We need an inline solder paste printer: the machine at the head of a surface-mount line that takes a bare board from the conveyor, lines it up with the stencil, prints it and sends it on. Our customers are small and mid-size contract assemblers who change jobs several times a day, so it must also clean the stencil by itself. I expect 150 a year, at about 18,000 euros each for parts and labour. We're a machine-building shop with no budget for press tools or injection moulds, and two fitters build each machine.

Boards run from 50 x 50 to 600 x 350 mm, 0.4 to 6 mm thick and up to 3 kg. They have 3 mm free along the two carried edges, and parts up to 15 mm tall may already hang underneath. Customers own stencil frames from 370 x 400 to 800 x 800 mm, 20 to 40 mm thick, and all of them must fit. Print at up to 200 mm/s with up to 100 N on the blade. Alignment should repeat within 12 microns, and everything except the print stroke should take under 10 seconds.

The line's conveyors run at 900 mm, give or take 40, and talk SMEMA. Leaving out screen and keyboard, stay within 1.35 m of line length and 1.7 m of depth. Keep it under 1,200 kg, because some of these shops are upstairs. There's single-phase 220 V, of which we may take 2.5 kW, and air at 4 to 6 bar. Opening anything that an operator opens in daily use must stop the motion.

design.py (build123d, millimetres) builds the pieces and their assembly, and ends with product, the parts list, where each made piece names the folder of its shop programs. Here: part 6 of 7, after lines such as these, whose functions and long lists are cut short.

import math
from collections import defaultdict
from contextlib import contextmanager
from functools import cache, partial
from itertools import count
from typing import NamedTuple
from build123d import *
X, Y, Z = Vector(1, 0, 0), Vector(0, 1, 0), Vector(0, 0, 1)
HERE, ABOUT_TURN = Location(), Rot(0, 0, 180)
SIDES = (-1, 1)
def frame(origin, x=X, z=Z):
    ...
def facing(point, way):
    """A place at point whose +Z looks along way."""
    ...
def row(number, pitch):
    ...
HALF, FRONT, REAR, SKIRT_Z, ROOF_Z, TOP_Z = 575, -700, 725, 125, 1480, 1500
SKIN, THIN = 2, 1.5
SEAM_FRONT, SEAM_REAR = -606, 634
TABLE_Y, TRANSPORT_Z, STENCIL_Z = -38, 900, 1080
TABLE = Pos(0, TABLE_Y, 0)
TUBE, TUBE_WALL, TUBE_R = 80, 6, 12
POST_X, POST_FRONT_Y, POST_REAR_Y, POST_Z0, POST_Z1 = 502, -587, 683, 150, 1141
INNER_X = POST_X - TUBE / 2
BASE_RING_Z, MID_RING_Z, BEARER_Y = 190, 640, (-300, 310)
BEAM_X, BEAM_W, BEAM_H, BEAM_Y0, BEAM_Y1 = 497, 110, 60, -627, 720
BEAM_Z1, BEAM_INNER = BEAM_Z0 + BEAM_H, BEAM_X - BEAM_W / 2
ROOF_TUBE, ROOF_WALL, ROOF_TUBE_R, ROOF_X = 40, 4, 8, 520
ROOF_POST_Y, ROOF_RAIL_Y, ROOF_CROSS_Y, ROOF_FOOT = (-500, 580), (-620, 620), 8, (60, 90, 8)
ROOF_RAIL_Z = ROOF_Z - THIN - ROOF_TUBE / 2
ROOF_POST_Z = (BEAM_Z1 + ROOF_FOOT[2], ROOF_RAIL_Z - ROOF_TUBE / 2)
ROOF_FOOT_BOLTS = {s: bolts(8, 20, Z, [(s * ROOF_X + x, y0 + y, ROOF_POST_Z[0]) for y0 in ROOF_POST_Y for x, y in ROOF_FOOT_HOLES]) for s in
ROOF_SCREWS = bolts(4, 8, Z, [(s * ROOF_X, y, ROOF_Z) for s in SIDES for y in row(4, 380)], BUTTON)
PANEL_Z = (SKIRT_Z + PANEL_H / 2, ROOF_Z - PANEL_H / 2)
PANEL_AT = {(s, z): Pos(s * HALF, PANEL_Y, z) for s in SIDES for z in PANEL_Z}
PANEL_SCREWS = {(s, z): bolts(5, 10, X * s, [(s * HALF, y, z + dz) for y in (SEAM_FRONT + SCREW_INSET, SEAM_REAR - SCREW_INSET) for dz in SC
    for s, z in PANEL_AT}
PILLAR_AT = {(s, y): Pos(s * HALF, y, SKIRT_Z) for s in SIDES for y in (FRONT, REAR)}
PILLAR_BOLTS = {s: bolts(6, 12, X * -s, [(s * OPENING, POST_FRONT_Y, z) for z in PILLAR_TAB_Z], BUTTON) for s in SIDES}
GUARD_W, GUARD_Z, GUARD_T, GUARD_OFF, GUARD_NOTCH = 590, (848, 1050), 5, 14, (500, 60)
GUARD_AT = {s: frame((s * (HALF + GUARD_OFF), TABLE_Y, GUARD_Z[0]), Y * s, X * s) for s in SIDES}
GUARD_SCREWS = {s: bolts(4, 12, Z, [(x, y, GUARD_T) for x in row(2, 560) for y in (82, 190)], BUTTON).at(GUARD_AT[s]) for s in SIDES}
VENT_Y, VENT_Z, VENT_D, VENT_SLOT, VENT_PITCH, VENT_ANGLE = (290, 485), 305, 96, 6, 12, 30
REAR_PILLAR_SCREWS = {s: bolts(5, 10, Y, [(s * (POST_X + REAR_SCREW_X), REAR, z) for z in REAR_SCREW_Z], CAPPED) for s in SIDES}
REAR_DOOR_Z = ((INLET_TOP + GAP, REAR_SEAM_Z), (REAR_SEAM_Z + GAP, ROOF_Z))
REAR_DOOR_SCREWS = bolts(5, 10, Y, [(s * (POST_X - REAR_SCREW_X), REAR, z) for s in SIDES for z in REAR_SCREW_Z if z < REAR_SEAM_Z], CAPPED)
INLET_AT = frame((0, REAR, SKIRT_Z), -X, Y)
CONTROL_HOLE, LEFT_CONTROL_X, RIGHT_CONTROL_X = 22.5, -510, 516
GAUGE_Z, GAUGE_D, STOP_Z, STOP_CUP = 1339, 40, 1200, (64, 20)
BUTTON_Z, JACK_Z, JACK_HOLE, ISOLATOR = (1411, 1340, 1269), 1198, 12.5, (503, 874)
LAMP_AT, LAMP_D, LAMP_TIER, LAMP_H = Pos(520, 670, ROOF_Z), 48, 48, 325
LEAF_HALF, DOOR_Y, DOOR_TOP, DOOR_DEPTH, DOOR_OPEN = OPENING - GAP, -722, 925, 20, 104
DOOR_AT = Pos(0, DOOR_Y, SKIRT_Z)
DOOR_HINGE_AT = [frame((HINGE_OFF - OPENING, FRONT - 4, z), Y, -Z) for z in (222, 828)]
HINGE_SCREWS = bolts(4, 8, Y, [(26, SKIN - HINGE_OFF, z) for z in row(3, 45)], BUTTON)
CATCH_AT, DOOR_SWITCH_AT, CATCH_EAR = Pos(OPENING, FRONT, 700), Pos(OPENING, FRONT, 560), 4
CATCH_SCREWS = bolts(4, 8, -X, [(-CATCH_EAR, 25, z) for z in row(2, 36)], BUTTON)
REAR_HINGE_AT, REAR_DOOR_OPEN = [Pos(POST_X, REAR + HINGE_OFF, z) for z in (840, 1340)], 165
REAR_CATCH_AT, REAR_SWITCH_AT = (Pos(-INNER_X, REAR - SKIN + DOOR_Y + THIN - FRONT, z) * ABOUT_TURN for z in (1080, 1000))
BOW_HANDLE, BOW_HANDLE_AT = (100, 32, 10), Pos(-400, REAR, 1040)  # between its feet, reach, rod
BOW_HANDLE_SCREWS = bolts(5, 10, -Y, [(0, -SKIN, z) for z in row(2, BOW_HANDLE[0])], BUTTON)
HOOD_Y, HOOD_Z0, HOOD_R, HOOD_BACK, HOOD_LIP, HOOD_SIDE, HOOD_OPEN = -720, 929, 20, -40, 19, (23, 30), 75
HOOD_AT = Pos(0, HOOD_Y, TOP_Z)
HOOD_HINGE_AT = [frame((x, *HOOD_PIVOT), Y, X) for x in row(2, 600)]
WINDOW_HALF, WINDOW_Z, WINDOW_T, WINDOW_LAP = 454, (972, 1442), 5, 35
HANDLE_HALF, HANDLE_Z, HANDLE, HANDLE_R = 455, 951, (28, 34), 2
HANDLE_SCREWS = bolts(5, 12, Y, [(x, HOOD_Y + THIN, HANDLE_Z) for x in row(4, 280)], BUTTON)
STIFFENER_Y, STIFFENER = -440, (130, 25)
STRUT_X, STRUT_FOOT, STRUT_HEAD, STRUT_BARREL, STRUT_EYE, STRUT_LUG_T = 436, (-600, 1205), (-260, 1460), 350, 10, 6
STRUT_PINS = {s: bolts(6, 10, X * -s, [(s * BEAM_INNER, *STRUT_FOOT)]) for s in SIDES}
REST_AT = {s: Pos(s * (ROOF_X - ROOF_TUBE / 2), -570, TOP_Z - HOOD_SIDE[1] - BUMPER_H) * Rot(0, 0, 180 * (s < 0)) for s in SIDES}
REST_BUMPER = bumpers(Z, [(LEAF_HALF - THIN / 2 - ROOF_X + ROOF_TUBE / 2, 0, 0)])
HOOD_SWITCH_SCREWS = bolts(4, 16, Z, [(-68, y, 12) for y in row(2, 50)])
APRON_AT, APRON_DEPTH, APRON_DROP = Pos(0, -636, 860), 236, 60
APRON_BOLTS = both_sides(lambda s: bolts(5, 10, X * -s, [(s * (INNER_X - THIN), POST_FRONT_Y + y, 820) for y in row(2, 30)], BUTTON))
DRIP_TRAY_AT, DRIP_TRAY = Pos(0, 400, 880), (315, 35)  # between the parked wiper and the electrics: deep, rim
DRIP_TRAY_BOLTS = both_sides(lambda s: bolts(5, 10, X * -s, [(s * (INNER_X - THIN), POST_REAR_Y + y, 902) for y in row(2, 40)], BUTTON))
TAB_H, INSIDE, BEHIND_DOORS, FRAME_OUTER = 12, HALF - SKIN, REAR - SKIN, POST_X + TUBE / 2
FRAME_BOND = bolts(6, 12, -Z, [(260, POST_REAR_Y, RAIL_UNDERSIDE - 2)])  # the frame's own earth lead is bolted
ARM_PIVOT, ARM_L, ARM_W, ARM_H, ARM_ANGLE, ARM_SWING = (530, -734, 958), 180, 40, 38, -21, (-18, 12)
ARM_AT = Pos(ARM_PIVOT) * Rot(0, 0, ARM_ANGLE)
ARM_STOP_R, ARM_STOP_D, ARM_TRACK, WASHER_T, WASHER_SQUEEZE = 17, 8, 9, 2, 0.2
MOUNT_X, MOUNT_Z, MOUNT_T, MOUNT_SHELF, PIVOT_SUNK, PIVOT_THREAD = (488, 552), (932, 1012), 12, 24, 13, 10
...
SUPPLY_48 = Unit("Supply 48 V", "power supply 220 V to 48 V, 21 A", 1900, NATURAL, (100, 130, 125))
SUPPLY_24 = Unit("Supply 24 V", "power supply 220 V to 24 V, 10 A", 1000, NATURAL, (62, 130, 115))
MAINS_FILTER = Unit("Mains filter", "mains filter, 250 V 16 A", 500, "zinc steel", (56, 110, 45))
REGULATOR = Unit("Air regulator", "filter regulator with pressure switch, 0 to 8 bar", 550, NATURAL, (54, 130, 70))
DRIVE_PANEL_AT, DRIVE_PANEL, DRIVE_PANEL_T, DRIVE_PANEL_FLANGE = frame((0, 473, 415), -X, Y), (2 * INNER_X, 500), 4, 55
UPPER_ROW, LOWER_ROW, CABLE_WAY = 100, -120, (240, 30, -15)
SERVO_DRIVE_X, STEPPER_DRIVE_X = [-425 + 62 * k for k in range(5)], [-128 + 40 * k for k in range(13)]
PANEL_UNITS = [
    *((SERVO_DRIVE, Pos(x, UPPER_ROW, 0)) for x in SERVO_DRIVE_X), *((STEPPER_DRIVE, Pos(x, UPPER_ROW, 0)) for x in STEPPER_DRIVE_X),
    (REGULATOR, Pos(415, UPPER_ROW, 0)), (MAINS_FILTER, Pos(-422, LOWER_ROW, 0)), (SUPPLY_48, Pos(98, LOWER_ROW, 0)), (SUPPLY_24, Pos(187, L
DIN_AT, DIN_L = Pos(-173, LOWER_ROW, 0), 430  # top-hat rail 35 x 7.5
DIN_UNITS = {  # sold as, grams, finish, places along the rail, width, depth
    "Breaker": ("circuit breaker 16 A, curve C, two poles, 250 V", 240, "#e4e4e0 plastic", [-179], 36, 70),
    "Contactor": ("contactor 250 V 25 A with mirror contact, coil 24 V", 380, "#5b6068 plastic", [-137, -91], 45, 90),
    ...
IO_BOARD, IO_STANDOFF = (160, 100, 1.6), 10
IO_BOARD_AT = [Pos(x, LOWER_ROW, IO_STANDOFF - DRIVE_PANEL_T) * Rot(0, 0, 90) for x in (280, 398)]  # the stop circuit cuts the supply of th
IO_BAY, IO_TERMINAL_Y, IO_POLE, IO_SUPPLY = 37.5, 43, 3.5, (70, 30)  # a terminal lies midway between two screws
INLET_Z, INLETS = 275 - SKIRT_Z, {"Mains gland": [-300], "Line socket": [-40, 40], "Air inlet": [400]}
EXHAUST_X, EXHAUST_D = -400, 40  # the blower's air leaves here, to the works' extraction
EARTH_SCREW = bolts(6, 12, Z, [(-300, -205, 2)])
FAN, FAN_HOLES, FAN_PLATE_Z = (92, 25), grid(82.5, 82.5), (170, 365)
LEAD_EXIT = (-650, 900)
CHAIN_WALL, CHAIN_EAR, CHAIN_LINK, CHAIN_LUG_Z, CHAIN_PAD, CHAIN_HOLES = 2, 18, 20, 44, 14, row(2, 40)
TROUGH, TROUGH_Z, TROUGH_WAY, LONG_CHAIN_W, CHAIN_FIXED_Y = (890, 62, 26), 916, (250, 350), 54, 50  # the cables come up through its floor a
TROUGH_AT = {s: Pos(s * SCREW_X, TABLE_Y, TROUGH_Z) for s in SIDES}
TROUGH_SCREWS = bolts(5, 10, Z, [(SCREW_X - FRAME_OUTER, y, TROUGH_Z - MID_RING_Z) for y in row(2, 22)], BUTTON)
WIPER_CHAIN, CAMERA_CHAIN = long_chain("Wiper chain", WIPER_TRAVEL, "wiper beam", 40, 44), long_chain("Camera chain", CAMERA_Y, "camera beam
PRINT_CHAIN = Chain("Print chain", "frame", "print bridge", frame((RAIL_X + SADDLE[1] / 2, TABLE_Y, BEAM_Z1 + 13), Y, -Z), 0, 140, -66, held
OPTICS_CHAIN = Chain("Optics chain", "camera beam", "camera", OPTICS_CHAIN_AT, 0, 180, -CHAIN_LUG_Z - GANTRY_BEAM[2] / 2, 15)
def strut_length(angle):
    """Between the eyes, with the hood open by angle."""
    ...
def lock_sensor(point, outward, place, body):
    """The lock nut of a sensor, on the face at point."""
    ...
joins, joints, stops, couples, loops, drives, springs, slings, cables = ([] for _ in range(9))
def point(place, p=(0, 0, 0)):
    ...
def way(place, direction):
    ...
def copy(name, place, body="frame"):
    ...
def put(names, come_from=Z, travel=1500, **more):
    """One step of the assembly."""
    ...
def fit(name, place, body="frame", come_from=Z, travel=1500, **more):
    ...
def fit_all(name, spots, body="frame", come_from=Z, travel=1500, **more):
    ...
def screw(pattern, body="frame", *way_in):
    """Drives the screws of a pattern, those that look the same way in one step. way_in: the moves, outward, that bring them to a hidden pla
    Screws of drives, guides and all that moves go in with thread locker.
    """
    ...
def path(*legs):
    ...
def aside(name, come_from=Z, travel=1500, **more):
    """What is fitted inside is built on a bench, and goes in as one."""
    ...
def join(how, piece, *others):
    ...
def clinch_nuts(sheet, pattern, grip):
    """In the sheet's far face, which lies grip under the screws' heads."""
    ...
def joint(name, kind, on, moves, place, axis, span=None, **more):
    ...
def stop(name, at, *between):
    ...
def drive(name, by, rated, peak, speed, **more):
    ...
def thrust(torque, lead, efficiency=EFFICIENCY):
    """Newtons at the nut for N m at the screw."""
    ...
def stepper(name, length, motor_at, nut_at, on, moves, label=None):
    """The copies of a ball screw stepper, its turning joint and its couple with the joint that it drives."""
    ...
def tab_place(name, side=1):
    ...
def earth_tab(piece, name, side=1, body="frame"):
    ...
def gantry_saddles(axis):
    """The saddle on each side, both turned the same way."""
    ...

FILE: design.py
def squeegee(name, place):
    floating, rocker = f"{name} float", f"{name} rock"
    outward = way(place, Y)
    with aside(name, outward, 150):
        bush_block = fit("Bush block", place * Pos(0, HEAD_Y, BUSH_Z), "print bridge")
        bushes = fit_all("Ball bush", [place * spot for spot in HEAD_BUSH_AT], "print bridge", -Z)
        screw(BUSH_BOLTS.at(*HEAD_BUSH_AT).at(place), "print bridge")
        with aside(f"{name} yoke", -Z):
            yoke = fit("Yoke", place * Pos(0, HEAD_Y, YOKE_Z), name)
            fit_all(f"Guide shaft {HEAD_SHAFT}", [place * Pos(x, y, YOKE_Z + YOKE_T) for x, y in ROD_SPOTS], name)
            screw(YOKE_BOLTS.at(place), name)
            fit_all("Ball bush", [place * spot * Pos(0, 0, BUSH_FLANGE[1]) for spot in FLOAT_BUSH_AT], name)
            screw(STANDING_BUSH_BOLTS.at(*FLOAT_BUSH_AT).at(place), name)
            with aside(f"{name} float bar", -Z):
                fit("Float bar", place * Pos(0, HEAD_Y, 0), floating)
                fit_all("Float shaft", FLOAT_SHAFTS.at(place).seats, floating)
                bumper, _ = screw(FLOAT_BUMPERS.at(place), floating)
                coils = fit_all("Float spring", FLOAT_PINS.at(place).seats, floating)
            pins = fit_all("Float pin", FLOAT_PINS.at(place).seats, floating, travel=50)
            on_yoke = place * Pos(0, HEAD_Y, YOKE_Z + YOKE_T)
            balance = fit("Balance spring", on_yoke, name)
            fit("Balance pin", BALANCE_PIN.at(place).seats[0], floating, travel=70)
        crosshead = fit("Crosshead", place * Pos(0, HEAD_Y, CROSSHEAD_Z), name)
        screw(CROSSHEAD_BOLTS.at(place), name)
        *motor, nut = stepper(name, PUSH_SCREW, place * HEAD_MOTOR_AT, place * HEAD_NUT_AT, "print bridge", name)
        put([nut])
        screw(SMALL_NUT_BOLTS.at(place * HEAD_NUT_AT), name)
    screw(BUSH_BLOCK_BOLTS.at(place), "print bridge")
    springs.append({"copy": balance, "from": [name, point(on_yoke)], "to": [floating, point(on_yoke, (0, 0, BALANCE_SPRING[2]))]})
    for coil, spot in zip(coils, FLOAT_PINS.at(place).seats):
        springs.append({"copy": coil, "from": [floating, point(spot)], "to": [name, point(spot, (0, 0, FLOAT_SPRING[2]))]})
    with aside(f"{name} blade", **path(Vector(outward) * -3, -Z * 30, X * 1200)):
        fit("Blade strip", place * BLADE_AT, rocker)
        for piece in ("Blade", "Blade holder"):
            fit(piece, place * BLADE_AT, rocker, way(place * BLADE_AT, Z))
        screw(BLADE_SCREWS.at(place * BLADE_AT), rocker)
        fit("Rocker", place, rocker)
        screw(ROCKER_BOLTS.at(place * BLADE_AT), rocker)
    fit("Squeegee knob", place * facing((0, ROCKER_Y, ROCKER_PIN_Z), Y), rocker, outward, 40)
    joint(name, "slide", "print bridge", name, place * HEAD_NUT_AT, Z, (0, SQUEEGEE_STROKE))
    stop(name, 0, yoke, bushes[0])
    stop(name, SQUEEGEE_STROKE, crosshead, bush_block)
    joint(floating, "slide", name, floating, place * FLOAT_BUSH_AT[1], Z, (0, FLOAT))
    stop(floating, 0, pins[0], yoke)
    stop(floating, FLOAT, bumper, yoke)
    joint(rocker, "hinge", floating, rocker, place * Pos(0, HEAD_Y, ROCKER_PIN_Z), Y, (-ROCK, ROCK), holds_by="load")  # the stencil sets the blade level
    return motor


def fit_print_head():
    saddles, force = gantry_saddles(PRINT_STROKE), thrust(STEPPER_NM, STEPPER_LEAD)
    heads = {"rear squeegee": HEAD_AT, "front squeegee": HEAD_AT * ABOUT_TURN}
    with aside("print bridge"):
        fit("Print bridge", HEAD_AT, "print bridge")
        fit_all("Saddle", saddles.values(), "print bridge", -Z)
        screw(CARRIER_BOLTS.at(*saddles.values()), "print bridge")
        motors = {name: squeegee(name, place) for name, place in heads.items()}
        with aside("squeegee motors"):
            fit("Motor shelf", HEAD_AT * Pos(0, 0, BRIDGE_TOP), "print bridge")
            for name, place in heads.items():
                put(motors[name])
                screw(STEPPER_BOLTS.at(place * HEAD_MOTOR_AT), "print bridge")
                fit("Proximity sensor", place * Pos(*HEAD_SENSOR, CROSSHEAD_Z + CROSSHEAD_T + SENSOR_GAP) * Rot(180, 0, 0), "print bridge", travel=60)
                lock_sensor((*HEAD_SENSOR, BRIDGE_TOP), -Z, place, "print bridge")
                drive(name, motors[name], AT_SPEED * force, force, 50)
        screw(MOTOR_SHELF_BOLTS.at(HEAD_AT), "print bridge")
    screw(SADDLE_BOLTS.at(*saddles.values()), "print bridge")
    screw(LUG_BOLTS[1].at(PRINT_STROKE.saddle), "print bridge")
    fit("Stencil", STENCIL_AT, "stencil", -Y)
    joint("stencil", "slide", "frame", "stencil", STENCIL_AT, -Y, (0, STENCIL_OUT), loose=True, after={"hood": HOOD_OPEN})


def lay_chain(chain):
    slings.append([fit(chain.name, chain.place, chain.on, way(chain.place, Z if chain.held_by == "trough" else Y)), chain.on, chain.body])
    screw(chain.fixed_screw, chain.on)


def fit_chains():
    for side, chain in zip(SIDES, (WIPER_CHAIN, CAMERA_CHAIN)):
        with aside(f"{chain.name.lower()} trough", X * side):
            clinch_nuts(fit("Chain trough", TROUGH_AT[side]), chain.fixed_screw, CHAIN_WALL + SKIN)
            fit_all("Trough leg", TROUGH_LEG_AT[side], come_from=-Z)
            screw(TROUGH_SCREWS.at(*TROUGH_LEG_AT[side]))
            lay_chain(chain)
        screw(LEG_BOLTS.at(*TROUGH_LEG_AT[side]))
        screw(chain.moving_screw, chain.body)
    lay_chain(PRINT_CHAIN)
    screw(PRINT_CHAIN.moving_screw, PRINT_CHAIN.body)


def control(name, place, nut, panel_t, legend=None):
    if legend:
        fit(legend, place, come_from=way(place, Z))
    fitted = put([copy(part, place) for part in name], way(place, Z))
    fit(f"Panel nut M{nut}", place * Pos(0, 0, -panel_t - 5), come_from=way(place, -Z), travel=60)
    return fitted


def on_pillar(x, z, depth=0):
    return frame((x, FRONT + depth, z), X, -Y)


def panel_strips(side, y, pillar):
    """Two strips behind the seam at y, their holes toward the panels; and the pillar's earth tab."""
    for z in PANEL_Z:
        place = frame((side * (HALF - SKIN), y, z), Y * math.copysign(1, -y), X * -side)
        join("weld", fit("Panel strip", place, come_from=X * -side, travel=40), pillar)
    earth_tab(pillar, "front pillar" if y < 0 else "rear pillar", side)


def fit_pillars():
    fit("Apron", APRON_AT, come_from=-Y)
    screw(APRON_BOLTS)
    fit("Drip tray", DRIP_TRAY_AT, come_from=Y)
    screw(DRIP_TRAY_BOLTS, "frame", Z * 30, Y * 300)
    with aside("left front pillar", -Y):
        pillar = fit("Left front pillar", PILLAR_AT[-1, FRONT])
        panel_strips(-1, SEAM_FRONT, pillar)
        clinch_nuts(pillar, HINGE_SCREWS.at(*DOOR_HINGE_AT), 2 * SKIN)
        join("weld", fit("Stop cup", on_pillar(LEFT_CONTROL_X, STOP_Z, SKIN), come_from=Y), pillar)
        control(["Stop button"], on_pillar(LEFT_CONTROL_X, STOP_Z, STOP_CUP[1]), 22, 3, "Stop legend")
        control(["Gauge", "Gauge dial"], on_pillar(LEFT_CONTROL_X, GAUGE_Z), GAUGE_D, SKIN)
    with aside("right front pillar", -Y):
        pillar = fit("Right front pillar", PILLAR_AT[1, FRONT])
        panel_strips(1, SEAM_FRONT, pillar)
        clinch_nuts(pillar, CATCH_SCREWS.at(CATCH_AT, DOOR_SWITCH_AT), CATCH_EAR + SKIN)
        fit("Arm mount", Pos(ARM_PIVOT) * Pos(0, 0, -WASHER_T), come_from=-Y)
        fit("Mount doubler", DOUBLER_AT, come_from=Y)
        screw(MOUNT_BOLTS)
        with aside("keyboard holder", X):
            join("weld", fit("Keyboard plate", KEYBOARD_AT), fit("Keyboard holder", KEYBOARD_AT, come_from=X))
        screw(KEYBOARD_BOLTS)
        for z in BUTTON_Z:
            control(["Push button"], on_pillar(RIGHT_CONTROL_X, z), 22, SKIN, "Button surround")
        control(["Wrist strap socket"], on_pillar(RIGHT_CONTROL_X, JACK_Z), 12, SKIN)
        control(["Isolator"], on_pillar(*ISOLATOR), 22, SKIN, "Isolator plate")
        join("snap", fit("Lead grommet", facing((HALF, *LEAD_EXIT), X), come_from=X), pillar)
        fit("Door catch", CATCH_AT, come_from=-X)
        fit("Door switch", DOOR_SWITCH_AT, come_from=-X)
        screw(CATCH_SCREWS.at(CATCH_AT, DOOR_SWITCH_AT))
    for side, hand in zip(SIDES, ("Left", "Right")):
        screw(PILLAR_BOLTS[side])
        with aside(f"{hand.lower()} rear pillar", Y):
            pillar = fit(f"{hand} rear pillar", PILLAR_AT[side, REAR])
            panel_strips(side, SEAM_REAR, pillar)
            if side > 0:
                clinch_nuts(pillar, HINGE_SCREWS.at(REAR_HINGE_AT[1]), 2 * SKIN)
        screw(REAR_PILLAR_SCREWS[side])


def fit_front_door():
    with aside("front door", -Y):
        door = fit("Front door", DOOR_AT, "door")
        earth_tab(door, "door", -1, "door")
        for hinge in DOOR_HINGE_AT:
            join("weld", door, put([copy("Hinge weld leaf", hinge * ABOUT_TURN, "door"), copy("Hinge leaf", hinge)], -X)[0])
    screw(HINGE_SCREWS.at(*DOOR_HINGE_AT), "frame", X * 60, Z * 1500)
    joint("door", "hinge", "frame", "door", DOOR_HINGE_AT[0], Z, (0, DOOR_OPEN), holds_by=["Door catch-1", door])
    stop("door", 0, "Door catch-1", door)


def fit_roof():
    with aside("roof frame"):
        hinge_rail = fit("Hinge rail", Pos(0, ROOF_CROSS_Y, ROOF_RAIL_Z))
        for name in ("to roof", "to hood"):
            earth_tab(hinge_rail, name, -1)
        for side in SIDES:
            rail = fit("Roof rail", Pos(side * ROOF_X, 0, ROOF_RAIL_Z))
            join("weld", rail, hinge_rail, fit("Hood rest", REST_AT[side]))
            for y in ROOF_POST_Y:
                post = fit("Roof post", Pos(side * ROOF_X, y, sum(ROOF_POST_Z) / 2), come_from=-Z)
                join("weld", post, rail, fit("Roof post foot", Pos(side * ROOF_X, y, BEAM_Z1), come_from=-Z))
                if side < 0 < y:
                    earth_tab(post, "roof frame", side)
    for side in SIDES:
        screw(ROOF_FOOT_BOLTS[side], "frame", Z * 60, X * -side * 140, Z * 300)
    stop("hood", 0, screw(REST_BUMPER.at(*REST_AT.values()))[0], "Hood cheek-1")
    fit("Hood switch", REST_AT[1] * Pos(-68, 0, 0))
    screw(HOOD_SWITCH_SCREWS.at(REST_AT[1]))
    with aside("roof"):
        earth_tab(fit("Roof", Pos(0, 0, ROOF_Z)), "roof", -1)
        tiers = [copy(f"Lamp {name}", LAMP_AT * Pos(0, 0, LAMP_H - 10 - k * LAMP_TIER)) for k, name in enumerate(("cap", "red tier", "amber tier", "green tier"))]
        put([copy("Lamp stem", LAMP_AT), *tiers])
        fit("Panel nut M22", LAMP_AT * Pos(0, 0, -THIN - 5), come_from=-Z)
    screw(ROOF_SCREWS)


def fit_hood():
    slant = Vector(0, STRUT_HEAD[0] - STRUT_FOOT[0], STRUT_HEAD[1] - STRUT_FOOT[1]).normalized()
    stroke = round(strut_length(HOOD_OPEN) - strut_length(0), 2)
    for side, hand in zip(SIDES, ("left", "right")):
        rod_body, barrel_body = f"{hand} strut rod", f"{hand} strut barrel"
        foot, head = (frame((side * STRUT_X, *eye), X, slant) for eye in (STRUT_FOOT, STRUT_HEAD))
        strut = put([copy("Strut rod", foot, rod_body), copy("Strut barrel", head, barrel_body)], **path(X * -side * 30, Z * 600))
        fit("Strut pin", STRUT_PINS[side].seats[0], "frame", X * -side, 30)
        joint(f"{hand} strut swing", "hinge", "frame", rod_body, foot, X)
        joint(f"{hand} strut", "slide", rod_body, barrel_body, head, Z, (0, stroke))
        loops.append({"between": [barrel_body, "hood"], "at": point(head), "axis": [1, 0, 0]})
    with aside("hood"):
        shell = fit("Hood shell", HOOD_AT, "hood")
        earth_tab(shell, "hood", -1, "hood")
        join("weld", shell, fit("Hood stiffener", Pos(0, STIFFENER_Y, TOP_Z - THIN), "hood", -Z, 100))
        for side in SIDES:
            join("weld", shell, fit("Hood cheek", HOOD_AT * Pos(side * (LEAF_HALF - THIN / 2), 0, 0), "hood", X * side))
            join("weld", shell, fit("Strut lug", Pos(side * (BEAM_INNER + STRUT_LUG_T / 2), *STRUT_HEAD), "hood", -Z, 100))
        for hinge in HOOD_HINGE_AT:
            join("weld", shell, put([copy("Hinge weld leaf", hinge * ABOUT_TURN, "hood"), copy("Hinge leaf", hinge)], -Z, 100)[0])
        # Foam tape bonds the window, and lets it grow with heat; the tape's thickness is left out
        join("glue", shell, fit("Window", Pos(0, HOOD_Y, WINDOW_Z[0]), "hood", -Y))
        fit("Handle", Pos(0, HOOD_Y, HANDLE_Z), "hood", -Y)
        screw(HANDLE_SCREWS, "hood")
    screw(HINGE_SCREWS.at(*HOOD_HINGE_AT))
    for side in SIDES:
        fit("Strut pin", facing((side * BEAM_INNER, *STRUT_HEAD), X * -side), "hood", **path(X * -side * 30, -Z * 60, Y * 1100))
    joint("hood", "hinge", "frame", "hood", HOOD_HINGE_AT[0], -Z, (0, HOOD_OPEN), holds_by=["Strut barrel-1", "Strut rod-1"])
    stop("hood", HOOD_OPEN, *strut)


def fit_panels():
    for side, hand in zip(SIDES, ("Left", "Right")):
        with aside(f"{hand.lower()} lower panel", X * side):
            earth_tab(fit(f"{hand} lower panel", PANEL_AT[side, PANEL_Z[0]]), "lower panel", side)
        with aside(f"{hand.lower()} upper panel", X * side):
            panel = fit(f"{hand} upper panel", PANEL_AT[side, PANEL_Z[1]])
            earth_tab(panel, "upper panel", side)
            spots = [spot * Pos(0, 0, -GUARD_T - GUARD_OFF - SKIN) for spot in GUARD_SCREWS[side].seats]
            join("press", panel, *fit_all("Guard standoff", spots, come_from=X * -side))  # they clinch themselves into the sheet
            fit("Slot guard", GUARD_AT[side], come_from=X * side)
            screw(GUARD_SCREWS[side])
        for z in PANEL_Z:
            screw(PANEL_SCREWS[side, z])


def fit_rear_doors():
    with aside("lower rear door", Y):
        earth_tab(fit("Lower rear door", Pos(0, REAR, REAR_DOOR_Z[0][0])), "lower door")
    screw(REAR_DOOR_SCREWS)
    catch = fit("Door catch", REAR_CATCH_AT, come_from=Y)
    fit("Door switch", REAR_SWITCH_AT, come_from=Y)
    screw(CATCH_SCREWS.at(REAR_CATCH_AT, REAR_SWITCH_AT), "frame", X * 30, Y * 300)
    with aside("upper rear door", Y):
        door = fit("Upper rear door", Pos(0, REAR, REAR_DOOR_Z[1][0]), "rear door")
        earth_tab(door, "upper door", body="rear door")
        for hinge in REAR_HINGE_AT:
            join("weld", door, put([copy("Hinge weld leaf", hinge * Rot(0, 180, 0), "rear door"), copy("Hinge leaf", hinge)], Y)[0])
        fit("Bow handle", BOW_HANDLE_AT, "rear door", Y)
        screw(BOW_HANDLE_SCREWS.at(BOW_HANDLE_AT), "rear door")
    screw(HINGE_SCREWS.at(*REAR_HINGE_AT))
    joint("rear door", "hinge", "frame", "rear door", REAR_HINGE_AT[0], -Z, (0, REAR_DOOR_OPEN), holds_by=[catch, door])
    stop("rear door", 0, catch, door)


def fit_monitor():
    shelf = Pos(ARM_PIVOT) * Pos(0, 0, -WASHER_T)
    pin = fit("Arm stop pin", shelf * Pos(-ARM_STOP_R, 0, -PIVOT_SUNK), travel=40)
    join("press", pin, "Arm mount-1")
    washer = fit("Friction washer", shelf * Pos(0, 0, -WASHER_SQUEEZE / 2), travel=40)
    arm = fit("Monitor arm", ARM_AT, "monitor arm", travel=100)
    fit("Friction washer", Pos(ARM_PIVOT) * Pos(0, 0, ARM_H - WASHER_SQUEEZE / 2), travel=40)
    fit("Arm pivot", shelf * Pos(0, 0, -PIVOT_SUNK), travel=80)
    fit("Monitor stand", STAND_AT, "monitor arm")
    screw(STAND_BOLTS, "monitor arm")
    put([copy(name, MONITOR_AT, "monitor arm") for name in ("Monitor", "Monitor screen")], -Y)
    screw(VESA_SCREWS, "monitor arm")
    joint("monitor swing", "hinge", "frame", "monitor arm", ARM_AT, Z, ARM_SWING, holds_by=[washer, arm])
    for end in ARM_SWING:
        stop("monitor swing", end, pin, arm)
    join("rests", fit("Keyboard", KEYBOARD_AT * Pos(18, SKIN, SKIN)), "Keyboard holder-1")


# ---------------------------------------------------------------- wiring and hoses

MAINS, CORD, THIN_LEAD, EARTH = (9, "dark grey rubber"), (5, "black rubber"), (3, "black rubber"), (3, "#9bbf1c plastic")
LIVE, LOW_VOLTAGE = (5, "#6b3f22 plastic"), (5, "#2347a8 plastic")  # two cores of 1.5 mm2
# Each servo's motor cable carries its earth core.
MOTOR, ENCODER, STEP, SIGNAL, DATA = (6, "#e0701c rubber"), (5, "#55585c rubber"), (5, "grey rubber"), (3.5, "black rubber"), (5, "#3a6fb0 rubber")
TWIN_AIR, AIR_MAIN, SOLVENT, VACUUM, LOOM = (5, "#58aee0 plastic"), (10, "#58aee0 plastic"), (5, "white plastic"), (11, "#9a9da0 plastic"), (12, "black plastic")
FERRITE = (10, "black plastic")  # moulded on the keyboard's lead
SUCTION = (HOSE_D, "#3a3c40 plastic")  # corrugated, conductive, bore 32
BEND, HOSE_BEND = 5, 70  # radius of a corner, in diameters; and of the corrugated hose
LANE, BEHIND, OVER_PANEL, SLOT_LEVEL, FLOOR_LEVEL, TUBE_LEVEL = 8, 636, 700, 400, BASE_Z + 14, 360
LOOP_Y, LOOP_Z, BESIDE_BEAM = (290, 430), 470, BEAM_X + BEAM_W / 2 + 7
FLOOR_AT = {unit: place.position for unit, place in FLOOR_UNITS}
MAIN_IO, SWITCHED_IO = range(len(IO_BOARD_AT))
lanes = defaultdict(count)  # each bundle gives the next cable its next free lane


def go(**to):
    """A corner that differs from the one before in x, y or z; r is its own radius."""
    return to


def cable(kind, *steps):
    """Steps: corners, and the name of the body that holds those after it. Every corner is rounded."""
    (d, finish), body, corners = kind, "frame", []
    bend = min(BEND * d, HOSE_BEND)
    for step in steps:
        if isinstance(step, str):
            body = step
        elif isinstance(step, dict):
            corners.append((body, Vector([step.get(axis, was) for axis, was in zip("xyz", corners[-1][1])]), step.get("r", bend)))
        else:
            corners.append((body, Vector(step), bend))
    legs = [b[1] - a[1] for a, b in zip(corners, corners[1:])]
    ways = [leg.normalized() for leg in legs]
    wanted = [0, *(corner[2] * math.tan(math.radians(a.get_angle(b) / 2)) for corner, a, b in zip(corners[1:], ways, ways[1:])), 0]
    room = [1, *(min(1, leg.length / (a + b + 1e-9)) for leg, a, b in zip(legs, wanted, wanted[1:])), 1]
    through = []
    for k, (body, spot, _) in enumerate(corners):
        for sense, along in ((-1, ways[max(k - 1, 0)]), (1, ways[min(k, len(ways) - 1)])):
            at = spot + along * sense * wanted[k] * min(room[k : k + 2])
            if not through or math.dist(at, through[-1][1]) > 1:
                through.append([body, [round(v, 1) for v in at], [round(v, 3) + 0.0 for v in along]])
    cables.append({"d": d, "finish": finish, "through": through})

def spot_of(place, *spot):
    return (place * Pos(spot)).position


on_panel, on_optics, on_wiper = (partial(spot_of, place) for place in (DRIVE_PANEL_AT, OPTICS_AT, WIPER_BEAM_AT))


def on_io_board(board, x, y):
    return spot_of(DRIVE_PANEL_AT * IO_BOARD_AT[board], x, y, IO_BOARD[2])


def servo_plug(k, height):
    return on_panel(SERVO_DRIVE_X[k], UPPER_ROW + height, SERVO_DRIVE.size[2])


def stepper_plug(k, height=-15):
    return on_panel(STEPPER_DRIVE_X[k], UPPER_ROW + height, STEPPER_DRIVE.size[2])


def unit_terminal(unit, across_it, height):
    return spot_of(DRIVE_PANEL_AT * dict(PANEL_UNITS)[unit], across_it, height, unit.size[2])


def din_terminal(name, across_it, side, k=0):
    *_, spots, _, depth = DIN_UNITS[name]
    return spot_of(DRIVE_PANEL_AT * DIN_AT, spots[k] + across_it, side * 32, 0.7 * depth)


def fuse(n, side):
    """Counted from 1; it is fed from above."""
    return din_terminal("Fuse row", row(8, 8)[n - 1], side)


def io_terminal(bay, poles, board, n):
    """Counted from 1 along one edge, then along the other; the last two poles of a terminal are its supply."""
    bank, k = divmod(n - 1, poles - 2)
    return on_io_board(board, bay * IO_BAY + row(poles, IO_POLE)[k], IO_TERMINAL_Y * (1 - 2 * bank))


io_input, io_output = partial(io_terminal, -1, 12), partial(io_terminal, 1, 10)
terminal, safety, relay = (partial(din_terminal, name) for name in ("Terminal block", "Safety relay", "Relay module"))


def on_floor_unit(unit, x, end, z):
    """On its front face (end -1) or its rear face."""
    return FLOOR_AT[unit] + Vector(x, end * unit.size[1] / 2, z)


def from_valve(n, x=0):
    """Out of valve n, counted from 1, and up to the level at which the tubes run."""
    return FLOOR_AT[VALVES] + Vector(row(6, 10)[n - 1] + x, row(6, 23)[n - 1], VALVES.size[2]), go(z=TUBE_LEVEL)


def servo_socket(axis, behind, side):
    """On a servo's body, so far from its far end; side 1 is away from what it stands on."""
    flange, length, *_ = SERVOS[axis.watts]
    return spot_of(axis.place * SERVO_AT, 0, side * (flange / 2 - 3 * (behind < 24)), behind - length)


def jumper(kind, start, end, stand_off=0):
    """Between two terminals of the drive panel."""
    y = max(start.Y, end.Y) + BEND * kind[0] + stand_off
    cable(kind, start, go(y=y), go(x=end.X, z=end.Z), end)


def up_from(plug):
    """Out of a plug and up into the bundle above the drive panel."""
    level, n = divmod(next(lanes["over the panel"]), 4)
    return plug, go(y=max(plug.Y + 23, BEHIND - 2 * LANE)), go(y=BEHIND - LANE * n, z=OVER_PANEL + LANE * level)


def to_floor(x):
    """Through a slot of the drive panel and down to the base plate."""
    return go(y=BEHIND + 2), go(x=x, z=SLOT_LEVEL), go(y=435), go(z=FLOOR_LEVEL)


def riser(side):
    """Up a rear corner, and on between side beam and panel."""
    k, n = divmod(next(lanes["riser", side]), 2)
    return go(x=side * POST_X), go(x=side * (BESIDE_BEAM + 7 * n), y=598 - 7 * k, z=TRANSPORT_Z)


def to_front(side):
    """Along the middle side rail, under the port."""
    level, n = divmod(next(lanes["side rail", side]), 6)
    z = MID_RING_Z + TUBE / 2 + 6 + 10 * level
    return go(x=side * (480 + 10 * n), z=z + 20), go(y=480, z=z)


def before_panel(side):
    """Tubes and hoses keep out of the electrics: they rise before the drive panel, and turn out over the middle side rail."""
    n = next(lanes["before the panel", side])
    return go(y=380 + LANE * n), go(x=side * (INNER_X - 14)), go(z=730)


def into_pillar(side, y):
    """Round the outside of a trough leg and a front post, as far as y behind the pillar."""
    level, n = divmod(next(lanes["pillar", side]), 2)
    return *to_front(side), go(y=-290), go(x=side * (553 + 10 * n), y=-410, z=OVER_PANEL + 11 * level), go(y=y)


def hanging_loop(x, from_floor=False):
    """Over the drive panel, or up before it, and in a loop up to what the lift carries."""
    r = (LOOP_Y[1] - LOOP_Y[0]) / 2
    top = (go(y=LOOP_Y[1]), go(x=x - 75), go(z=OVER_PANEL), go(x=x)) if from_floor else (go(x=x), go(y=LOOP_Y[1]))
    return *top, go(z=LOOP_Z, r=r), "lift", go(y=LOOP_Y[0], r=r)


def chain_run(chain, across_it, outward):
    """Through a drag chain: the corner before its mouth, its bend, and the corner after its moving end."""
    y, z, r = chain.width / 2 + across_it, math.copysign(1, chain.rise) * outward, abs(chain.rise) / 2 + outward
    spots = ((-45, -z), (chain.bend_x + r, -z), (chain.bend_x + r, chain.rise + z), (chain.moving_x - 45, chain.rise + z))
    start, first, second, end = (dict(zip("xyz", spot_of(chain.place, x, y, height))) for x, height in spots)
    return start, go(**first, r=r), go(**second, r=r), chain.body, end


def through_trough(chain, across_it, outward, y):
    """From the middle side rail up through a trough's floor at y, and through its chain."""
    start, *rest = chain_run(chain, across_it, outward)
    return go(y=y), go(x=start["x"], z=TROUGH_Z - 70), go(z=start["z"]), *rest


def limit_leads(axis, body, end):
    """The lead between the two limit switches of an axis. It gives the last corners of the lead to one of them, which passes under the screw."""
    first, last = axis.limits
    flat = THIN_LEAD[0] / 2 + 0.1
    cable(THIN_LEAD, body, spot_of(first, LIMIT_SWITCH[0] / 2, 0, flat), spot_of(last, -LIMIT_SWITCH[0] / 2, 0, flat))
    return [spot_of(axis.limits[end], 10 - 20 * end, y, flat) for y in (-LIMIT_Y - BRACKET_W / 2 - 10, -LIMIT_SWITCH[1] / 2)]


def fit_supply_wiring():
    isolator_x, isolator_z = ISOLATOR
    first, second = (partial(din_terminal, "Contactor", k=k) for k in range(2))
    inlet = spot_of(INLET_AT, INLETS["Mains gland"][0], INLET_Z, 20)
    cable(MAINS, inlet, go(y=630), go(x=terminal(-38, -1).X, z=terminal(-38, -1).Z), terminal(-38, -1))
    for plug, dy in ((terminal(-38, 1), 18), (din_terminal("Breaker", 0, 1), 44)):
        cable(MAINS, plug, go(y=BEHIND), go(z=SLOT_LEVEL + dy), go(x=420), go(z=OVER_PANEL + 60), go(y=560), *into_pillar(1, FRONT + dy), go(z=isolator_z),
            go(x=isolator_x + 10))
    jumper(EARTH, terminal(-25, -1), spot_of(DRIVE_PANEL_AT * EARTH_SCREW.seats[0], 6.5, 0, 0), 80)
    for start, end, stand_off in (
            (din_terminal("Breaker", 0, -1), unit_terminal(MAINS_FILTER, 0, -40), 10),
            (unit_terminal(MAINS_FILTER, 10, 40), first(-14, 1), 10), (unit_terminal(MAINS_FILTER, -10, 40), fuse(1, 1), 60),
            (unit_terminal(MAINS_FILTER, 0, 50), fuse(2, 1), 70), (fuse(1, -1), unit_terminal(SUPPLY_24, 0, -50), 10), (fuse(2, -1), terminal(12, -1), 0),
            (first(-14, -1), second(-14, 1), 10), (second(-14, -1), fuse(3, 1), 35), (second(-4, -1), fuse(4, 1), 42),
            (second(6, -1), din_terminal("Motor protector", 0, 1), 28), (din_terminal("Motor protector", 10, -1), relay(-8, -1), 10),
            (fuse(3, -1), servo_plug(2, -60), 0), (fuse(4, -1), unit_terminal(SUPPLY_48, 0, -50), 0)):
        jumper(LIVE, start, end, stand_off)
    groups = {5: range(0, 4), 6: range(4, 9), 7: range(9, 13)}  # fuse: its stepper drivers
    for k, (n, drivers) in enumerate(groups.items()):
        jumper(LOW_VOLTAGE, unit_terminal(SUPPLY_48, 12 * k - 12, 50), fuse(n, 1))
        jumper(LOW_VOLTAGE, fuse(n, -1), stepper_plug(drivers[0], -40), 40 + LANE * k)
        for driver in drivers[1:]:
            jumper(LOW_VOLTAGE, stepper_plug(driver - 1, -40), stepper_plug(driver, -40))
    for start, end, stand_off in (
            (unit_terminal(SUPPLY_24, 10, 50), on_io_board(MAIN_IO, *IO_SUPPLY), 0), (unit_terminal(SUPPLY_24, -10, 50), fuse(8, 1), 10),
            (fuse(8, -1), terminal(38, 1), 10), (terminal(25, -1), safety(0, -1), 20), (safety(9, 1), on_io_board(SWITCHED_IO, *IO_SUPPLY), 55)):
        jumper(LOW_VOLTAGE, start, end, stand_off)
    for start, end, stand_off in (
            (safety(-9, 1), first(4, 1), 22), (safety(-5, 1), second(-4, 1), 22), (first(16, -1), second(16, -1), 10), (second(16, 1), safety(-9, -1), 22),
            (safety(-1, 1), servo_plug(4, 5), 0), (safety(5, 1), relay(10, 1), 22), (safety(7, -1), io_input(MAIN_IO, 14), 45),
            (servo_plug(3, 62), relay(0, -1), 10), (io_output(SWITCHED_IO, 8), relay(8, -1), 90),
            (din_terminal("Motor protector", -10, -1), io_input(MAIN_IO, 20), 75), (servo_plug(4, 48), stepper_plug(0, 30), 0)):
        jumper(SIGNAL, start, end, stand_off)
    for k in range(1, len(SERVO_DRIVE_X)):
        for kind, height in ((LIVE, -60), (SIGNAL, 5), (SIGNAL, 40)):  # supply, safe torque off, bus
            jumper(kind, servo_plug(k - 1, height), servo_plug(k, height))
    for k in range(1, len(STEPPER_DRIVE_X)):
        jumper(SIGNAL, stepper_plug(k - 1, 40), stepper_plug(k, 40))
    for k, x in enumerate(INLETS["Line socket"]):
        for n, (side, plug) in enumerate(((1, io_input(MAIN_IO, 17 + k)), (-1, io_output(MAIN_IO, 8 + 8 * k)))):
            socket = spot_of(INLET_AT, x, INLET_Z, -16) + X * side * 9.5
            cable(SIGNAL, socket, go(y=660 + LANE * (k + 2 * n)), go(x=plug.X, z=plug.Z), plug)
    fan_x, half = -FRAME_OUTER - SKIN - FAN[1] / 2, FAN[0] / 2
    cable(SIGNAL, terminal(38, -1), go(y=BEHIND), go(x=-400, z=VENT_Z), go(x=fan_x, y=580), go(y=VENT_Y[1] + half))
    cable(SIGNAL, (fan_x, VENT_Y[1] - half, VENT_Z), go(y=VENT_Y[0] + half))


def fit_earth_leads():
    """From the earth terminals to the frame's bolt, and from a tab of the frame to every cover; each has slack for taking its cover off."""

    def link(name, side, *between, body="frame"):
        start, end = ([spot_of(tab_place(tab, side), 0, 0, TAB_H + out) for out in (-2, 10)] for tab in (f"to {name}", name))
        cable(EARTH, *start, *((side * x, y, z) for x, y, z in between), body, *end[::-1])

    for side in SIDES:
        link("front pillar", side, (512, -660, 430), (545, -665, 500))
        link("rear pillar", side, (560, 683, 390), (557, 714, 390), (555, 712, 500))
        link("lower panel", side, (560, 290, 470), (555, 220, 470))
        link("upper panel", side, (549, 300, 740), (549, 290, 830))
    link("door", -1, (485, -636, 520), (430, -632, 480), (400, -660, 500), body="door")
    link("upper door", 1, (290, 683, 760), (310, 690, 850), body="rear door")
    link("lower door", 1, (130, 690, 350), (80, 695, 345))
    link("inlet panel", 1, (250, 690, 450), (245, 695, 290))
    link("roof frame", -1, (563, 690, 1270), (520, 670, 1340))
    link("roof", -1, (440, 50, 1390), (440, 130, 1400))
    link("hood", -1, (400, -40, 1370), (400, -120, 1400), body="hood")
    bond = spot_of(FRAME_BOND.seats[0], -8, 0, -0.5)
    cable(EARTH, terminal(-32, 1), go(y=660), go(x=bond.X - 40, y=bond.Y, z=500), go(z=bond.Z - 3), bond)


def fit_floor_wiring():
    computer, blower, lift = on_floor_unit(COMPUTER, 0, 1, 0).Y, on_floor_unit(BLOWER, 0, 1, 130), LIFT_MOTOR_AT.position
    for k, (kind, plug) in enumerate((
            (CORD, terminal(12, 1)), (DATA, on_io_board(MAIN_IO, 0, 0)), (DATA, on_io_board(SWITCHED_IO, 0, 0)), (DATA, stepper_plug(12, 30)))):
        cable(kind, plug, *to_floor(-182 - LANE * k), go(y=computer + 45), go(z=340), go(y=computer))
    for k, (kind, plug, z) in enumerate(((MOTOR, servo_plug(3, -25), 320), (ENCODER, servo_plug(3, 20), 370), (SIGNAL, relay(0, 1), 345))):
        cable(kind, plug, *to_floor(lift.X - 22 + LANE * k), go(y=lift.Y + 100), go(z=z), go(y=lift.Y + SERVOS[750][0] / 2))
    low, high = ([spot_of(limit, s * LIMIT_SWITCH[0] / 2, 0, 1.6) for s in SIDES] for limit in LIFT_LIMITS)
    cable(THIN_LEAD, servo_plug(3, 55), *to_floor(190), go(y=low[0].Y - 20), go(x=low[0].X + 20), go(x=low[0].X, y=low[0].Y), low[0])
    cable(THIN_LEAD, low[1], high[0])
    cable(MOTOR, relay(-8, 1), *to_floor(310), go(y=blower.Y + 60), go(x=blower.X, z=blower.Z), blower)
    for k, (unit, plug) in enumerate(((PUMP, io_output(SWITCHED_IO, 7)), (DUMP_VALVE, safety(3, -1)), (VALVES, io_output(SWITCHED_IO, 1)))):
        cable(SIGNAL, plug, *to_floor(-218 - 4 * k), go(y=FLOOR_AT[unit].Y), go(x=FLOOR_AT[unit].X + unit.size[0] / 2))
    tank = on_floor_unit(TANK, 0, 1, 150) - Y * 20
    cable(SIGNAL, io_input(MAIN_IO, 16), *to_floor(-174), go(y=-300), go(x=tank.X - 25), go(z=tank.Z), go(y=tank.Y))
    cable(SOLVENT, tank, go(y=-215), go(x=FLOOR_AT[PUMP].X), go(z=BASE_Z + 35), on_floor_unit(PUMP, 0, -1, 35))

    # Air: inlet, regulator, dump valve, valve bank, and the pilot of the vacuum valve
    inlet, filtered = spot_of(INLET_AT, INLETS["Air inlet"][0], INLET_Z, 0), unit_terminal(REGULATOR, 10, -15)
    cable(AIR_MAIN, inlet, go(y=620), go(z=filtered.Z), filtered)
    dump, valve = on_floor_unit(DUMP_VALVE, 0, -1, 19), FLOOR_AT[VACUUM_VALVE] + Z * VACUUM_VALVE.size[2]
    cable(AIR_MAIN, unit_terminal(REGULATOR, -10, -50), go(y=600), go(x=-332, z=SLOT_LEVEL), go(y=420), go(z=dump.Z), go(y=dump.Y - 45), go(x=dump.X + 10),
        go(y=dump.Y))
    cable(AIR_MAIN, on_floor_unit(DUMP_VALVE, 0, 1, 19), on_floor_unit(VALVES, 0, -1, 19))
    cable(TWIN_AIR, from_valve(6)[0], go(z=TUBE_LEVEL + 20), go(x=valve.X, y=valve.Y - 30), go(z=valve.Z))
    jumper(SIGNAL, unit_terminal(REGULATOR, -18, 20), io_input(MAIN_IO, 15), 30)

    # Suction: from the vacuum valve through the filter to the blower, and out at the back
    outlet, exhaust = on_floor_unit(VACUUM_VALVE, 0, -1, 46), spot_of(INLET_AT, EXHAUST_X, INLET_Z, -20)
    dirty, clean, intake = on_floor_unit(TRAP, -40, 1, 46), on_floor_unit(TRAP, 40, 1, 46), on_floor_unit(BLOWER, -50, -1, 46)
    cable(SUCTION, outlet, go(y=-250), go(x=dirty.X), dirty)
    cable(SUCTION, clean, go(y=-210), go(x=intake.X, y=-80), intake)
    cable(SUCTION, on_floor_unit(BLOWER, 50, 1, 46), go(y=300), go(x=POST_X, y=390, z=exhaust.Z), go(y=560), go(x=exhaust.X, y=630), exhaust)


def fit_control_wiring():
    stop_at, (lead_y, lead_z) = FRONT + STOP_CUP[1] + 30, LEAD_EXIT
    cable(SIGNAL, *up_from(safety(2, 1)), *into_pillar(-1, stop_at), go(z=STOP_Z), go(x=LEFT_CONTROL_X - 10))
    cable(TWIN_AIR, *up_from(unit_terminal(REGULATOR, 10, 45)), *into_pillar(-1, FRONT + 28), go(z=GAUGE_Z), go(x=LEFT_CONTROL_X - 5))
    for k, z in enumerate(BUTTON_Z):
        cable(SIGNAL, *up_from(io_input(MAIN_IO, 11 + k)), *into_pillar(1, FRONT + 36 - 6 * k), go(z=z), go(x=RIGHT_CONTROL_X + 10))
    cable(EARTH, *up_from(terminal(-25, 1)), *into_pillar(1, FRONT + 11), go(z=JACK_Z), go(x=RIGHT_CONTROL_X + 6))
    switch = spot_of(REST_AT[1], -68, 33, 6)
    cable(SIGNAL, *up_from(safety(-6, -1)), *into_pillar(1, FRONT + 60), go(z=switch.Z - 45), go(x=switch.X, y=switch.Y - 20), go(y=switch.Y + 30),
        go(z=switch.Z), switch)
    switch = spot_of(DOOR_SWITCH_AT, -17, 14, 0)
    cable(SIGNAL, *up_from(safety(-3, -1)), *to_front(1), go(y=-470), go(x=switch.X), go(z=switch.Z), switch)
    switch = spot_of(REAR_SWITCH_AT, -17, 14, 0)
    cable(SIGNAL, *up_from(safety(10, -1)), go(x=-480), go(z=940), go(x=switch.X, z=switch.Z), switch)
    cable(SIGNAL, *up_from(io_output(MAIN_IO, 9)), *riser(1), go(z=1330), go(x=LAMP_AT.position.X, y=LAMP_AT.position.Y, z=1400), go(z=ROOF_Z - 16))
    cable(THIN_LEAD, (RIGHT_CONTROL_X, FRONT - 9, JACK_Z - 5), go(z=JACK_Z - 42), go(x=538, y=-735, z=JACK_Z - 22))

    # The monitor's leads hang in a loop, so that its arm can swing; the keyboard is plugged into the monitor
    computer = FLOOR_AT[COMPUTER] + Vector(100, 45, COMPUTER.size[2])
    video, power, hub = (spot_of(MONITOR_AT, x, 45, -30) for x in (-80, -30, 135))
    cable(
        LOOM, computer, go(z=560), go(x=420), go(z=770), go(x=556, r=40), go(y=lead_y + 6, r=40), go(x=532, y=lead_y, z=lead_z + 2, r=38), go(x=795, r=90),
        go(x=800, y=-755, z=762, r=42), "monitor arm", go(x=738, y=-808, z=900, r=150), go(x=video.X, y=-835, z=985, r=90), video)
    cable(
        CORD, *up_from(terminal(0, 1)), *into_pillar(1, lead_y), go(x=545, z=780), go(z=lead_z - 6), go(x=672),
        go(x=700, y=-700, z=795, r=70), "monitor arm", go(x=785, y=-765, z=820, r=60), go(x=722, y=-818, z=905, r=120), go(x=power.X - 35, y=-832, z=985, r=60), power)
    keyboard = spot_of(KEYBOARD_AT, 18 + KEYBOARD[0], 11, 20)
    sag, corner = Vector(895, -760, 965), keyboard + Vector(22, -32, 0)
    cable(THIN_LEAD, "monitor arm", hub, go(z=1010), sag, "frame", corner, go(y=keyboard.Y, x=keyboard.X + 28), keyboard)
    cable(FERRITE, *(corner + (sag - corner).normalized() * along for along in (20, 50)))


def width_motor(unit, across_it=0):
    return spot_of(unit.place * STEPPER_AT, across_it, 0, -STEPPER_L)


def width_sensor(unit):
    return spot_of(unit.place, WIDTH_SENSOR + SENSOR_L, 0, END_SENSOR_Z)


def belt_motor(place, pulley):
    return spot_of(place, pulley[0], CONVEYOR_T + BELT_MOTOR[1], pulley[1])


def fit_table_wiring():
    deck, top = STAGE_Z + 6, PLATFORM_Z + 4

    def motor_side(place, side):
        return spot_of(place * STEPPER_AT, side * STEPPER / 2, 0, 12 - STEPPER_L)

    def sensor_end(place):
        home = PUSH_MIDDLE - TABLE_SHIFT if place is Y_DRIVE_AT else PUSH_START
        return spot_of(place, home - PUSH_L / 2 - SENSOR_GAP - SENSOR_L, *HOME_SENSOR)

    def onto_stage(x):
        return *hanging_loop(x), go(z=deck)

    def onto_platform(x, z=top, from_floor=False, **bend):
        return *hanging_loop(x, from_floor), go(z=STAGE_Z - 40), "platform", go(z=z, **bend)

    # The alignment drives
    front, rear, cross = motor_side(X_DRIVE_AT[0], 1), motor_side(X_DRIVE_AT[1], -1), motor_side(Y_DRIVE_AT, -1)
    cable(STEP, *up_from(stepper_plug(0)), *onto_stage(front.X), go(y=front.Y + 70), go(y=front.Y + 20, z=front.Z), front)
    cable(STEP, *up_from(stepper_plug(1)), *onto_stage(rear.X), go(y=rear.Y + 70), go(y=rear.Y + 20, z=rear.Z), rear)
    cable(STEP, *up_from(stepper_plug(2)), *onto_stage(front.X - LANE), go(y=cross.Y + 20), go(x=cross.X + 90),
        go(x=cross.X + 30, y=cross.Y, z=cross.Z - 10), go(x=cross.X))
    front, rear, cross = (sensor_end(place) for place in (*X_DRIVE_AT, Y_DRIVE_AT))
    cable(SIGNAL, *up_from(io_input(MAIN_IO, 1)), *onto_stage(174), go(y=-110), go(x=135, y=-150), go(y=front.Y, z=front.Z), front)
    cable(SIGNAL, *up_from(io_input(MAIN_IO, 2)), *onto_stage(-175), go(y=rear.Y + 60), go(y=rear.Y, z=rear.Z), rear)
    cable(SIGNAL, *up_from(io_input(MAIN_IO, 3)), *onto_stage(181), go(y=-100), go(x=100, y=cross.Y - 20), go(x=cross.X, z=cross.Z), cross)

    # Width and thickness
    left, right = TABLE_WIDTH_DRIVES
    motor, links = width_motor(right, -10), [width_motor(unit, 10 * side) for side, unit in zip((-1, 1), (left, right))]
    cable(STEP, *up_from(stepper_plug(3)), *onto_platform(285), go(y=motor.Y - 45), go(x=motor.X, z=motor.Z), motor)
    cable(STEP, "platform", links[0], go(y=motor.Y - 22), go(x=links[1].X), links[1])
    for n, sensor in enumerate(map(width_sensor, TABLE_WIDTH_DRIVES), 4):
        cable(SIGNAL, *up_from(io_input(MAIN_IO, n)), *onto_platform(sensor.X, top + 3), sensor)
    motor = spot_of(THICKNESS_MOTOR_AT, 0, STEPPER / 2, -36)
    cable(STEP, *up_from(stepper_plug(4)), *onto_platform(motor.X, motor.Z), motor)
    sensor = spot_of(TABLE, *THICKNESS_SENSOR, THICKNESS_SENSOR_Z - SENSOR_L)
    cable(SIGNAL, *up_from(io_input(MAIN_IO, 6)), *onto_platform(190, 722), go(y=220), go(x=160, y=150), go(y=50), go(x=sensor.X), go(y=sensor.Y), sensor)

    # Each conveyor rail: belt motor, and air and reed switches of the two clamp slides. The rear rail's leads roll in a loop beside the support table.
    slide_end = AIR_SLIDE_AT[1].position.X + 25
    for k, (place, body, x) in enumerate(((FRONT_RAIL_AT, "platform", -280), (REAR_RAIL_AT, "rear rail", 315))):
        on_rail, motor, step = partial(spot_of, place), belt_motor(place, PULLEY), math.copysign(5.2, x)
        loop = (go(y=-40, r=35), body, go(z=top + 70, r=35)) * k
        cable(STEP, *up_from(stepper_plug(5 + k)), *onto_platform(x), *loop, go(y=on_rail(0, 95, 0).Y), go(z=motor.Z), go(x=motor.X), motor)
        for n, (kind, source, y) in enumerate(((TWIN_AIR, from_valve(4 + k), 36), (SIGNAL, up_from(io_input(SWITCHED_IO, 7 + 2 * k)), 26)), 1):
            port = on_rail(slide_end, y, -24)
            cable(kind, *source, *onto_platform(x + n * step, from_floor=kind is TWIN_AIR), *loop, go(y=on_rail(0, 70, 0).Y), go(z=port.Z), on_rail(220, y, -24), port)
            cable(kind, body, on_rail(slide_end - 50, y, -24), on_rail(50 - slide_end, y, -24))

    barb, valve = spot_of(VACUUM_BOX_AT, -VACUUM_BOX[0] / 2 - 20, *VACUUM_PORT), FLOOR_AT[VACUUM_VALVE] + Vector(4, 30, VACUUM_VALVE.size[2])
    cable(VACUUM, valve, go(z=SLOT_LEVEL), go(y=LOOP_Y[1]), *onto_platform(-321, top + 8, True, r=33)[2:], go(y=barb.Y + 130), "support table",
        go(y=barb.Y, z=barb.Z), barb)


def fit_port_wiring():
    for k, (side, body) in enumerate(zip(SIDES, ("left port rail", "right port rail"))):
        motor, sensor = width_motor(PORT_DRIVES[side]), width_sensor(PORT_DRIVES[side])
        front, rear = (belt_motor(place, PORT_PULLEY) for place in PORT_RAIL_AT[side])
        cable(STEP, *up_from(stepper_plug(9 + k)), *to_front(side), go(y=-305), go(x=motor.X, z=motor.Z), motor)
        cable(SIGNAL, *up_from(io_input(MAIN_IO, 7 + k)), *to_front(side), go(y=sensor.Y + 18), go(x=sensor.X, z=sensor.Z), sensor)
        cable(STEP, *up_from(stepper_plug(11 + k)), *to_front(side), go(y=-320), go(x=front.X, z=front.Z), front)
        cable(STEP, *up_from(stepper_plug(11 + k, -25)), *to_front(side), go(y=262), go(x=side * 478, z=rear.Z - 34), go(y=385, r=17), body, go(z=rear.Z, r=17),
            go(y=rear.Y + 70), go(x=rear.X, y=rear.Y + 25), rear)
        eye = spot_of(PORT_RAIL_AT[side][0] * PORT_SENSOR_AT[side], 0, -BOARD_SENSOR[2] / 2, -BOARD_SENSOR[1] / 2) - X * side * 3
        cable(THIN_LEAD, *up_from(io_input(SWITCHED_IO, 1 + k)), *to_front(side), go(y=-295), go(x=eye.X, z=PLATFORM_Z + 6), go(y=eye.Y), eye)


def fit_side_beam_wiring():
    for n, (kind, plug, behind) in enumerate(((MOTOR, -25, 36), (ENCODER, 20, 12))):
        socket = servo_socket(CAMERA_Y, behind, 1)
        cable(kind, *up_from(servo_plug(0, plug)), go(x=490), go(z=TRANSPORT_Z), go(x=socket.X, y=socket.Y, z=1040), socket)
        socket = servo_socket(WIPER_TRAVEL, behind, 1)
        cable(kind, *up_from(servo_plug(4, plug)), *to_front(-1), go(y=socket.Y), go(x=socket.X, z=1000), socket)
        socket = servo_socket(PRINT_STROKE, behind, 1)
        cable(kind, *up_from(servo_plug(2, plug)), *riser(-1), go(z=1330 + LANE * n), go(y=520), go(x=socket.X, y=socket.Y), socket)
    for k, axis, side, end in ((0, CAMERA_Y, 1, 0), (4, WIPER_TRAVEL, -1, 1), (2, PRINT_STROKE, -1, 0)):
        edge, switch = limit_leads(axis, "frame", end)
        cable(THIN_LEAD, *up_from(servo_plug(k, 55)), *riser(side), go(z=edge.Z), edge, switch)

def fit_camera_wiring():
    """Through the camera's chain to its beam; five of the leads go on through the optics chain."""

    def onto_camera_beam(n):
        across_it, outward = row(4, 10)[n % 4], row(2, 10)[n // 4]
        return *through_trough(CAMERA_CHAIN, across_it, outward, 300 + outward), go(z=1030 - outward)

    for n, (kind, plug, behind) in enumerate(((MOTOR, -25, 36), (ENCODER, 20, 12))):
        socket = servo_socket(CAMERA_X, behind, 1)
        cable(kind, *up_from(servo_plug(1, plug)), *to_front(1), *onto_camera_beam(n), go(x=480, y=424 - 7 * n), go(x=440, z=1054), go(x=socket.X, y=socket.Y),
            socket)
    edge, switch = limit_leads(CAMERA_X, "camera beam", 0)
    cable(THIN_LEAD, *up_from(servo_plug(1, 55)), *to_front(1), *onto_camera_beam(2), go(y=edge.Y + 10, z=edge.Z), go(x=edge.X), switch)

    computer, camera = on_floor_unit(COMPUTER, 60, 1, 120), spot_of(OPTICS_AT * LENS_AT, 0, 0, LENS[1] + 24) + Z * 14.5
    upper, lower = (on_optics(RING_LIGHT[0] / 2, OPTICS_Y, z) for z in (OPTICS[1] + 4, -4))
    stopper = spot_of(OPTICS_AT * STOPPER_AT, 19 / 2, 0, STOPPER_Z[1])
    air, reed = (stopper + Vector(s * 14, 0, -10) for s in SIDES)
    for n, (kind, source, lane, tail) in enumerate((
            (DATA, (computer, go(y=-270), go(x=-160, y=-150, z=TUBE_LEVEL + LANE), *before_panel(1)), (-2.6, 7),
                (go(y=340), go(x=camera.X), go(y=camera.Y), camera)),
            (TWIN_AIR, (*from_valve(1), *before_panel(1)), (2.6, 7), (go(y=air.Y + 60), go(y=air.Y, z=air.Z), air)),
            (SIGNAL, (*up_from(io_output(MAIN_IO, 13)), *to_front(1)), (-1, 0), (go(x=60, y=340), go(y=upper.Y, z=upper.Z), upper)),
            (SIGNAL, (*up_from(io_output(MAIN_IO, 14)), *to_front(1)), (3.5, 0), (go(x=66, y=340), go(y=lower.Y), go(z=lower.Z), lower)),
            (SIGNAL, (*up_from(io_input(SWITCHED_IO, 3)), *to_front(1)), (0, -6), (go(x=50, y=340), go(y=reed.Y, z=reed.Z + 12), go(x=reed.X + 15, z=reed.Z), reed)))):
        start, *run = chain_run(OPTICS_CHAIN, *lane)
        turn_out = (go(x=INNER_X + 50),) * (kind is not SIGNAL)
        cable(kind, *source, *turn_out, *onto_camera_beam(3 + n), go(y=start["y"], z=start["z"]), start, *run, go(z=1062 - n), *tail)
    for side, spot in zip(SIDES, STOPPER_SENSOR_AT):  # the board sensors share the plug of the reed switches
        eye = spot_of(OPTICS_AT * spot, 0, -BOARD_SENSOR[2] / 2, BOARD_SENSOR[1] / 2)
        cable(THIN_LEAD, "camera", eye, go(z=eye.Z + 20), go(x=side * 14))


def fit_wiper_wiring():
    """Through the wiper's chain: the suction hose, and beside it solvent, air for the lift, reed switches, the paper's pulses and the winder."""
    spigot = spot_of(WIPER_BEAM_AT * ELBOW_AT, 0, ELBOW_R + ELBOW_SPIGOT, 0)
    start, *run, end = chain_run(WIPER_CHAIN, spigot.X + SCREW_X, 0)
    r, rise_y = (end["z"] - spigot.Z) / 2, TROUGH_WAY[1] - 25
    cable(SUCTION, on_floor_unit(VACUUM_VALVE, 0, 1, 46), go(y=345), go(x=-435, z=450), go(z=OVER_PANEL + 20), go(x=-SCREW_X - 2, y=rise_y, z=820),
        go(z=start["z"], r=60), start, *run, go(y=spigot.Y + r + 4, r=r), "wiper head", go(z=spigot.Z, r=r), spigot)

    fitting, cylinder = on_wiper(-CHEEK_X - CHEEK_T - 14, BAR_Y, BAR_Z), on_wiper(-WIPER_CYLINDER_X, 16, 4)
    winder, brake = on_wiper(CHEEK_X + CHEEK_T + 56, -ROLL_Y, ROLL_Z + 27), on_wiper(CHEEK_X + CHEEK_T + 11, ROLL_Y, ROLL_Z - 16)
    pump, outer_lane = (FLOOR_AT[PUMP] + Z * PUMP.size[2], go(z=TUBE_LEVEL - LANE), go(x=-330, y=0)), -INNER_X - 40

    def along_beam(y):
        return go(x=-440), go(x=-400, y=cylinder.Y + y, z=cylinder.Z)

    for n, (kind, source, tail) in enumerate((
            (SOLVENT, (*pump, *before_panel(-1), go(x=outer_lane)), (go(x=-430), "wiper head", go(x=-390, y=fitting.Y, z=fitting.Z), fitting)),
            (TWIN_AIR, (*from_valve(2), *before_panel(-1), go(x=outer_lane)), (*along_beam(22), go(x=cylinder.X - 20), go(y=cylinder.Y))),
            (SIGNAL, (*up_from(io_input(SWITCHED_IO, 11)), *to_front(-1)), (*along_beam(27), go(x=cylinder.X + 20), go(y=cylinder.Y))),
            (SIGNAL, (*up_from(io_input(SWITCHED_IO, 19)), *to_front(-1)), (*along_beam(brake.Y - cylinder.Y), go(x=brake.X), "wiper head", brake)),
            (SIGNAL, (*up_from(io_output(SWITCHED_IO, 12)), *to_front(-1)),
                (*along_beam(32), go(x=winder.X + 35), go(z=1060), "wiper head", go(x=winder.X, y=winder.Y), winder)))):
        *run, end = through_trough(WIPER_CHAIN, 19, row(5, 7)[n], TROUGH_WAY[0] + 25 + 6 * n)
        cable(kind, *source, *run, go(y=585 + 6 * n), go(z=1015), *tail)
    for kind, y in ((TWIN_AIR, -5), (SIGNAL, 5)):
        cable(kind, "wiper beam", *(on_wiper(s * (WIPER_CYLINDER_X - 32), y, 10) for s in SIDES))
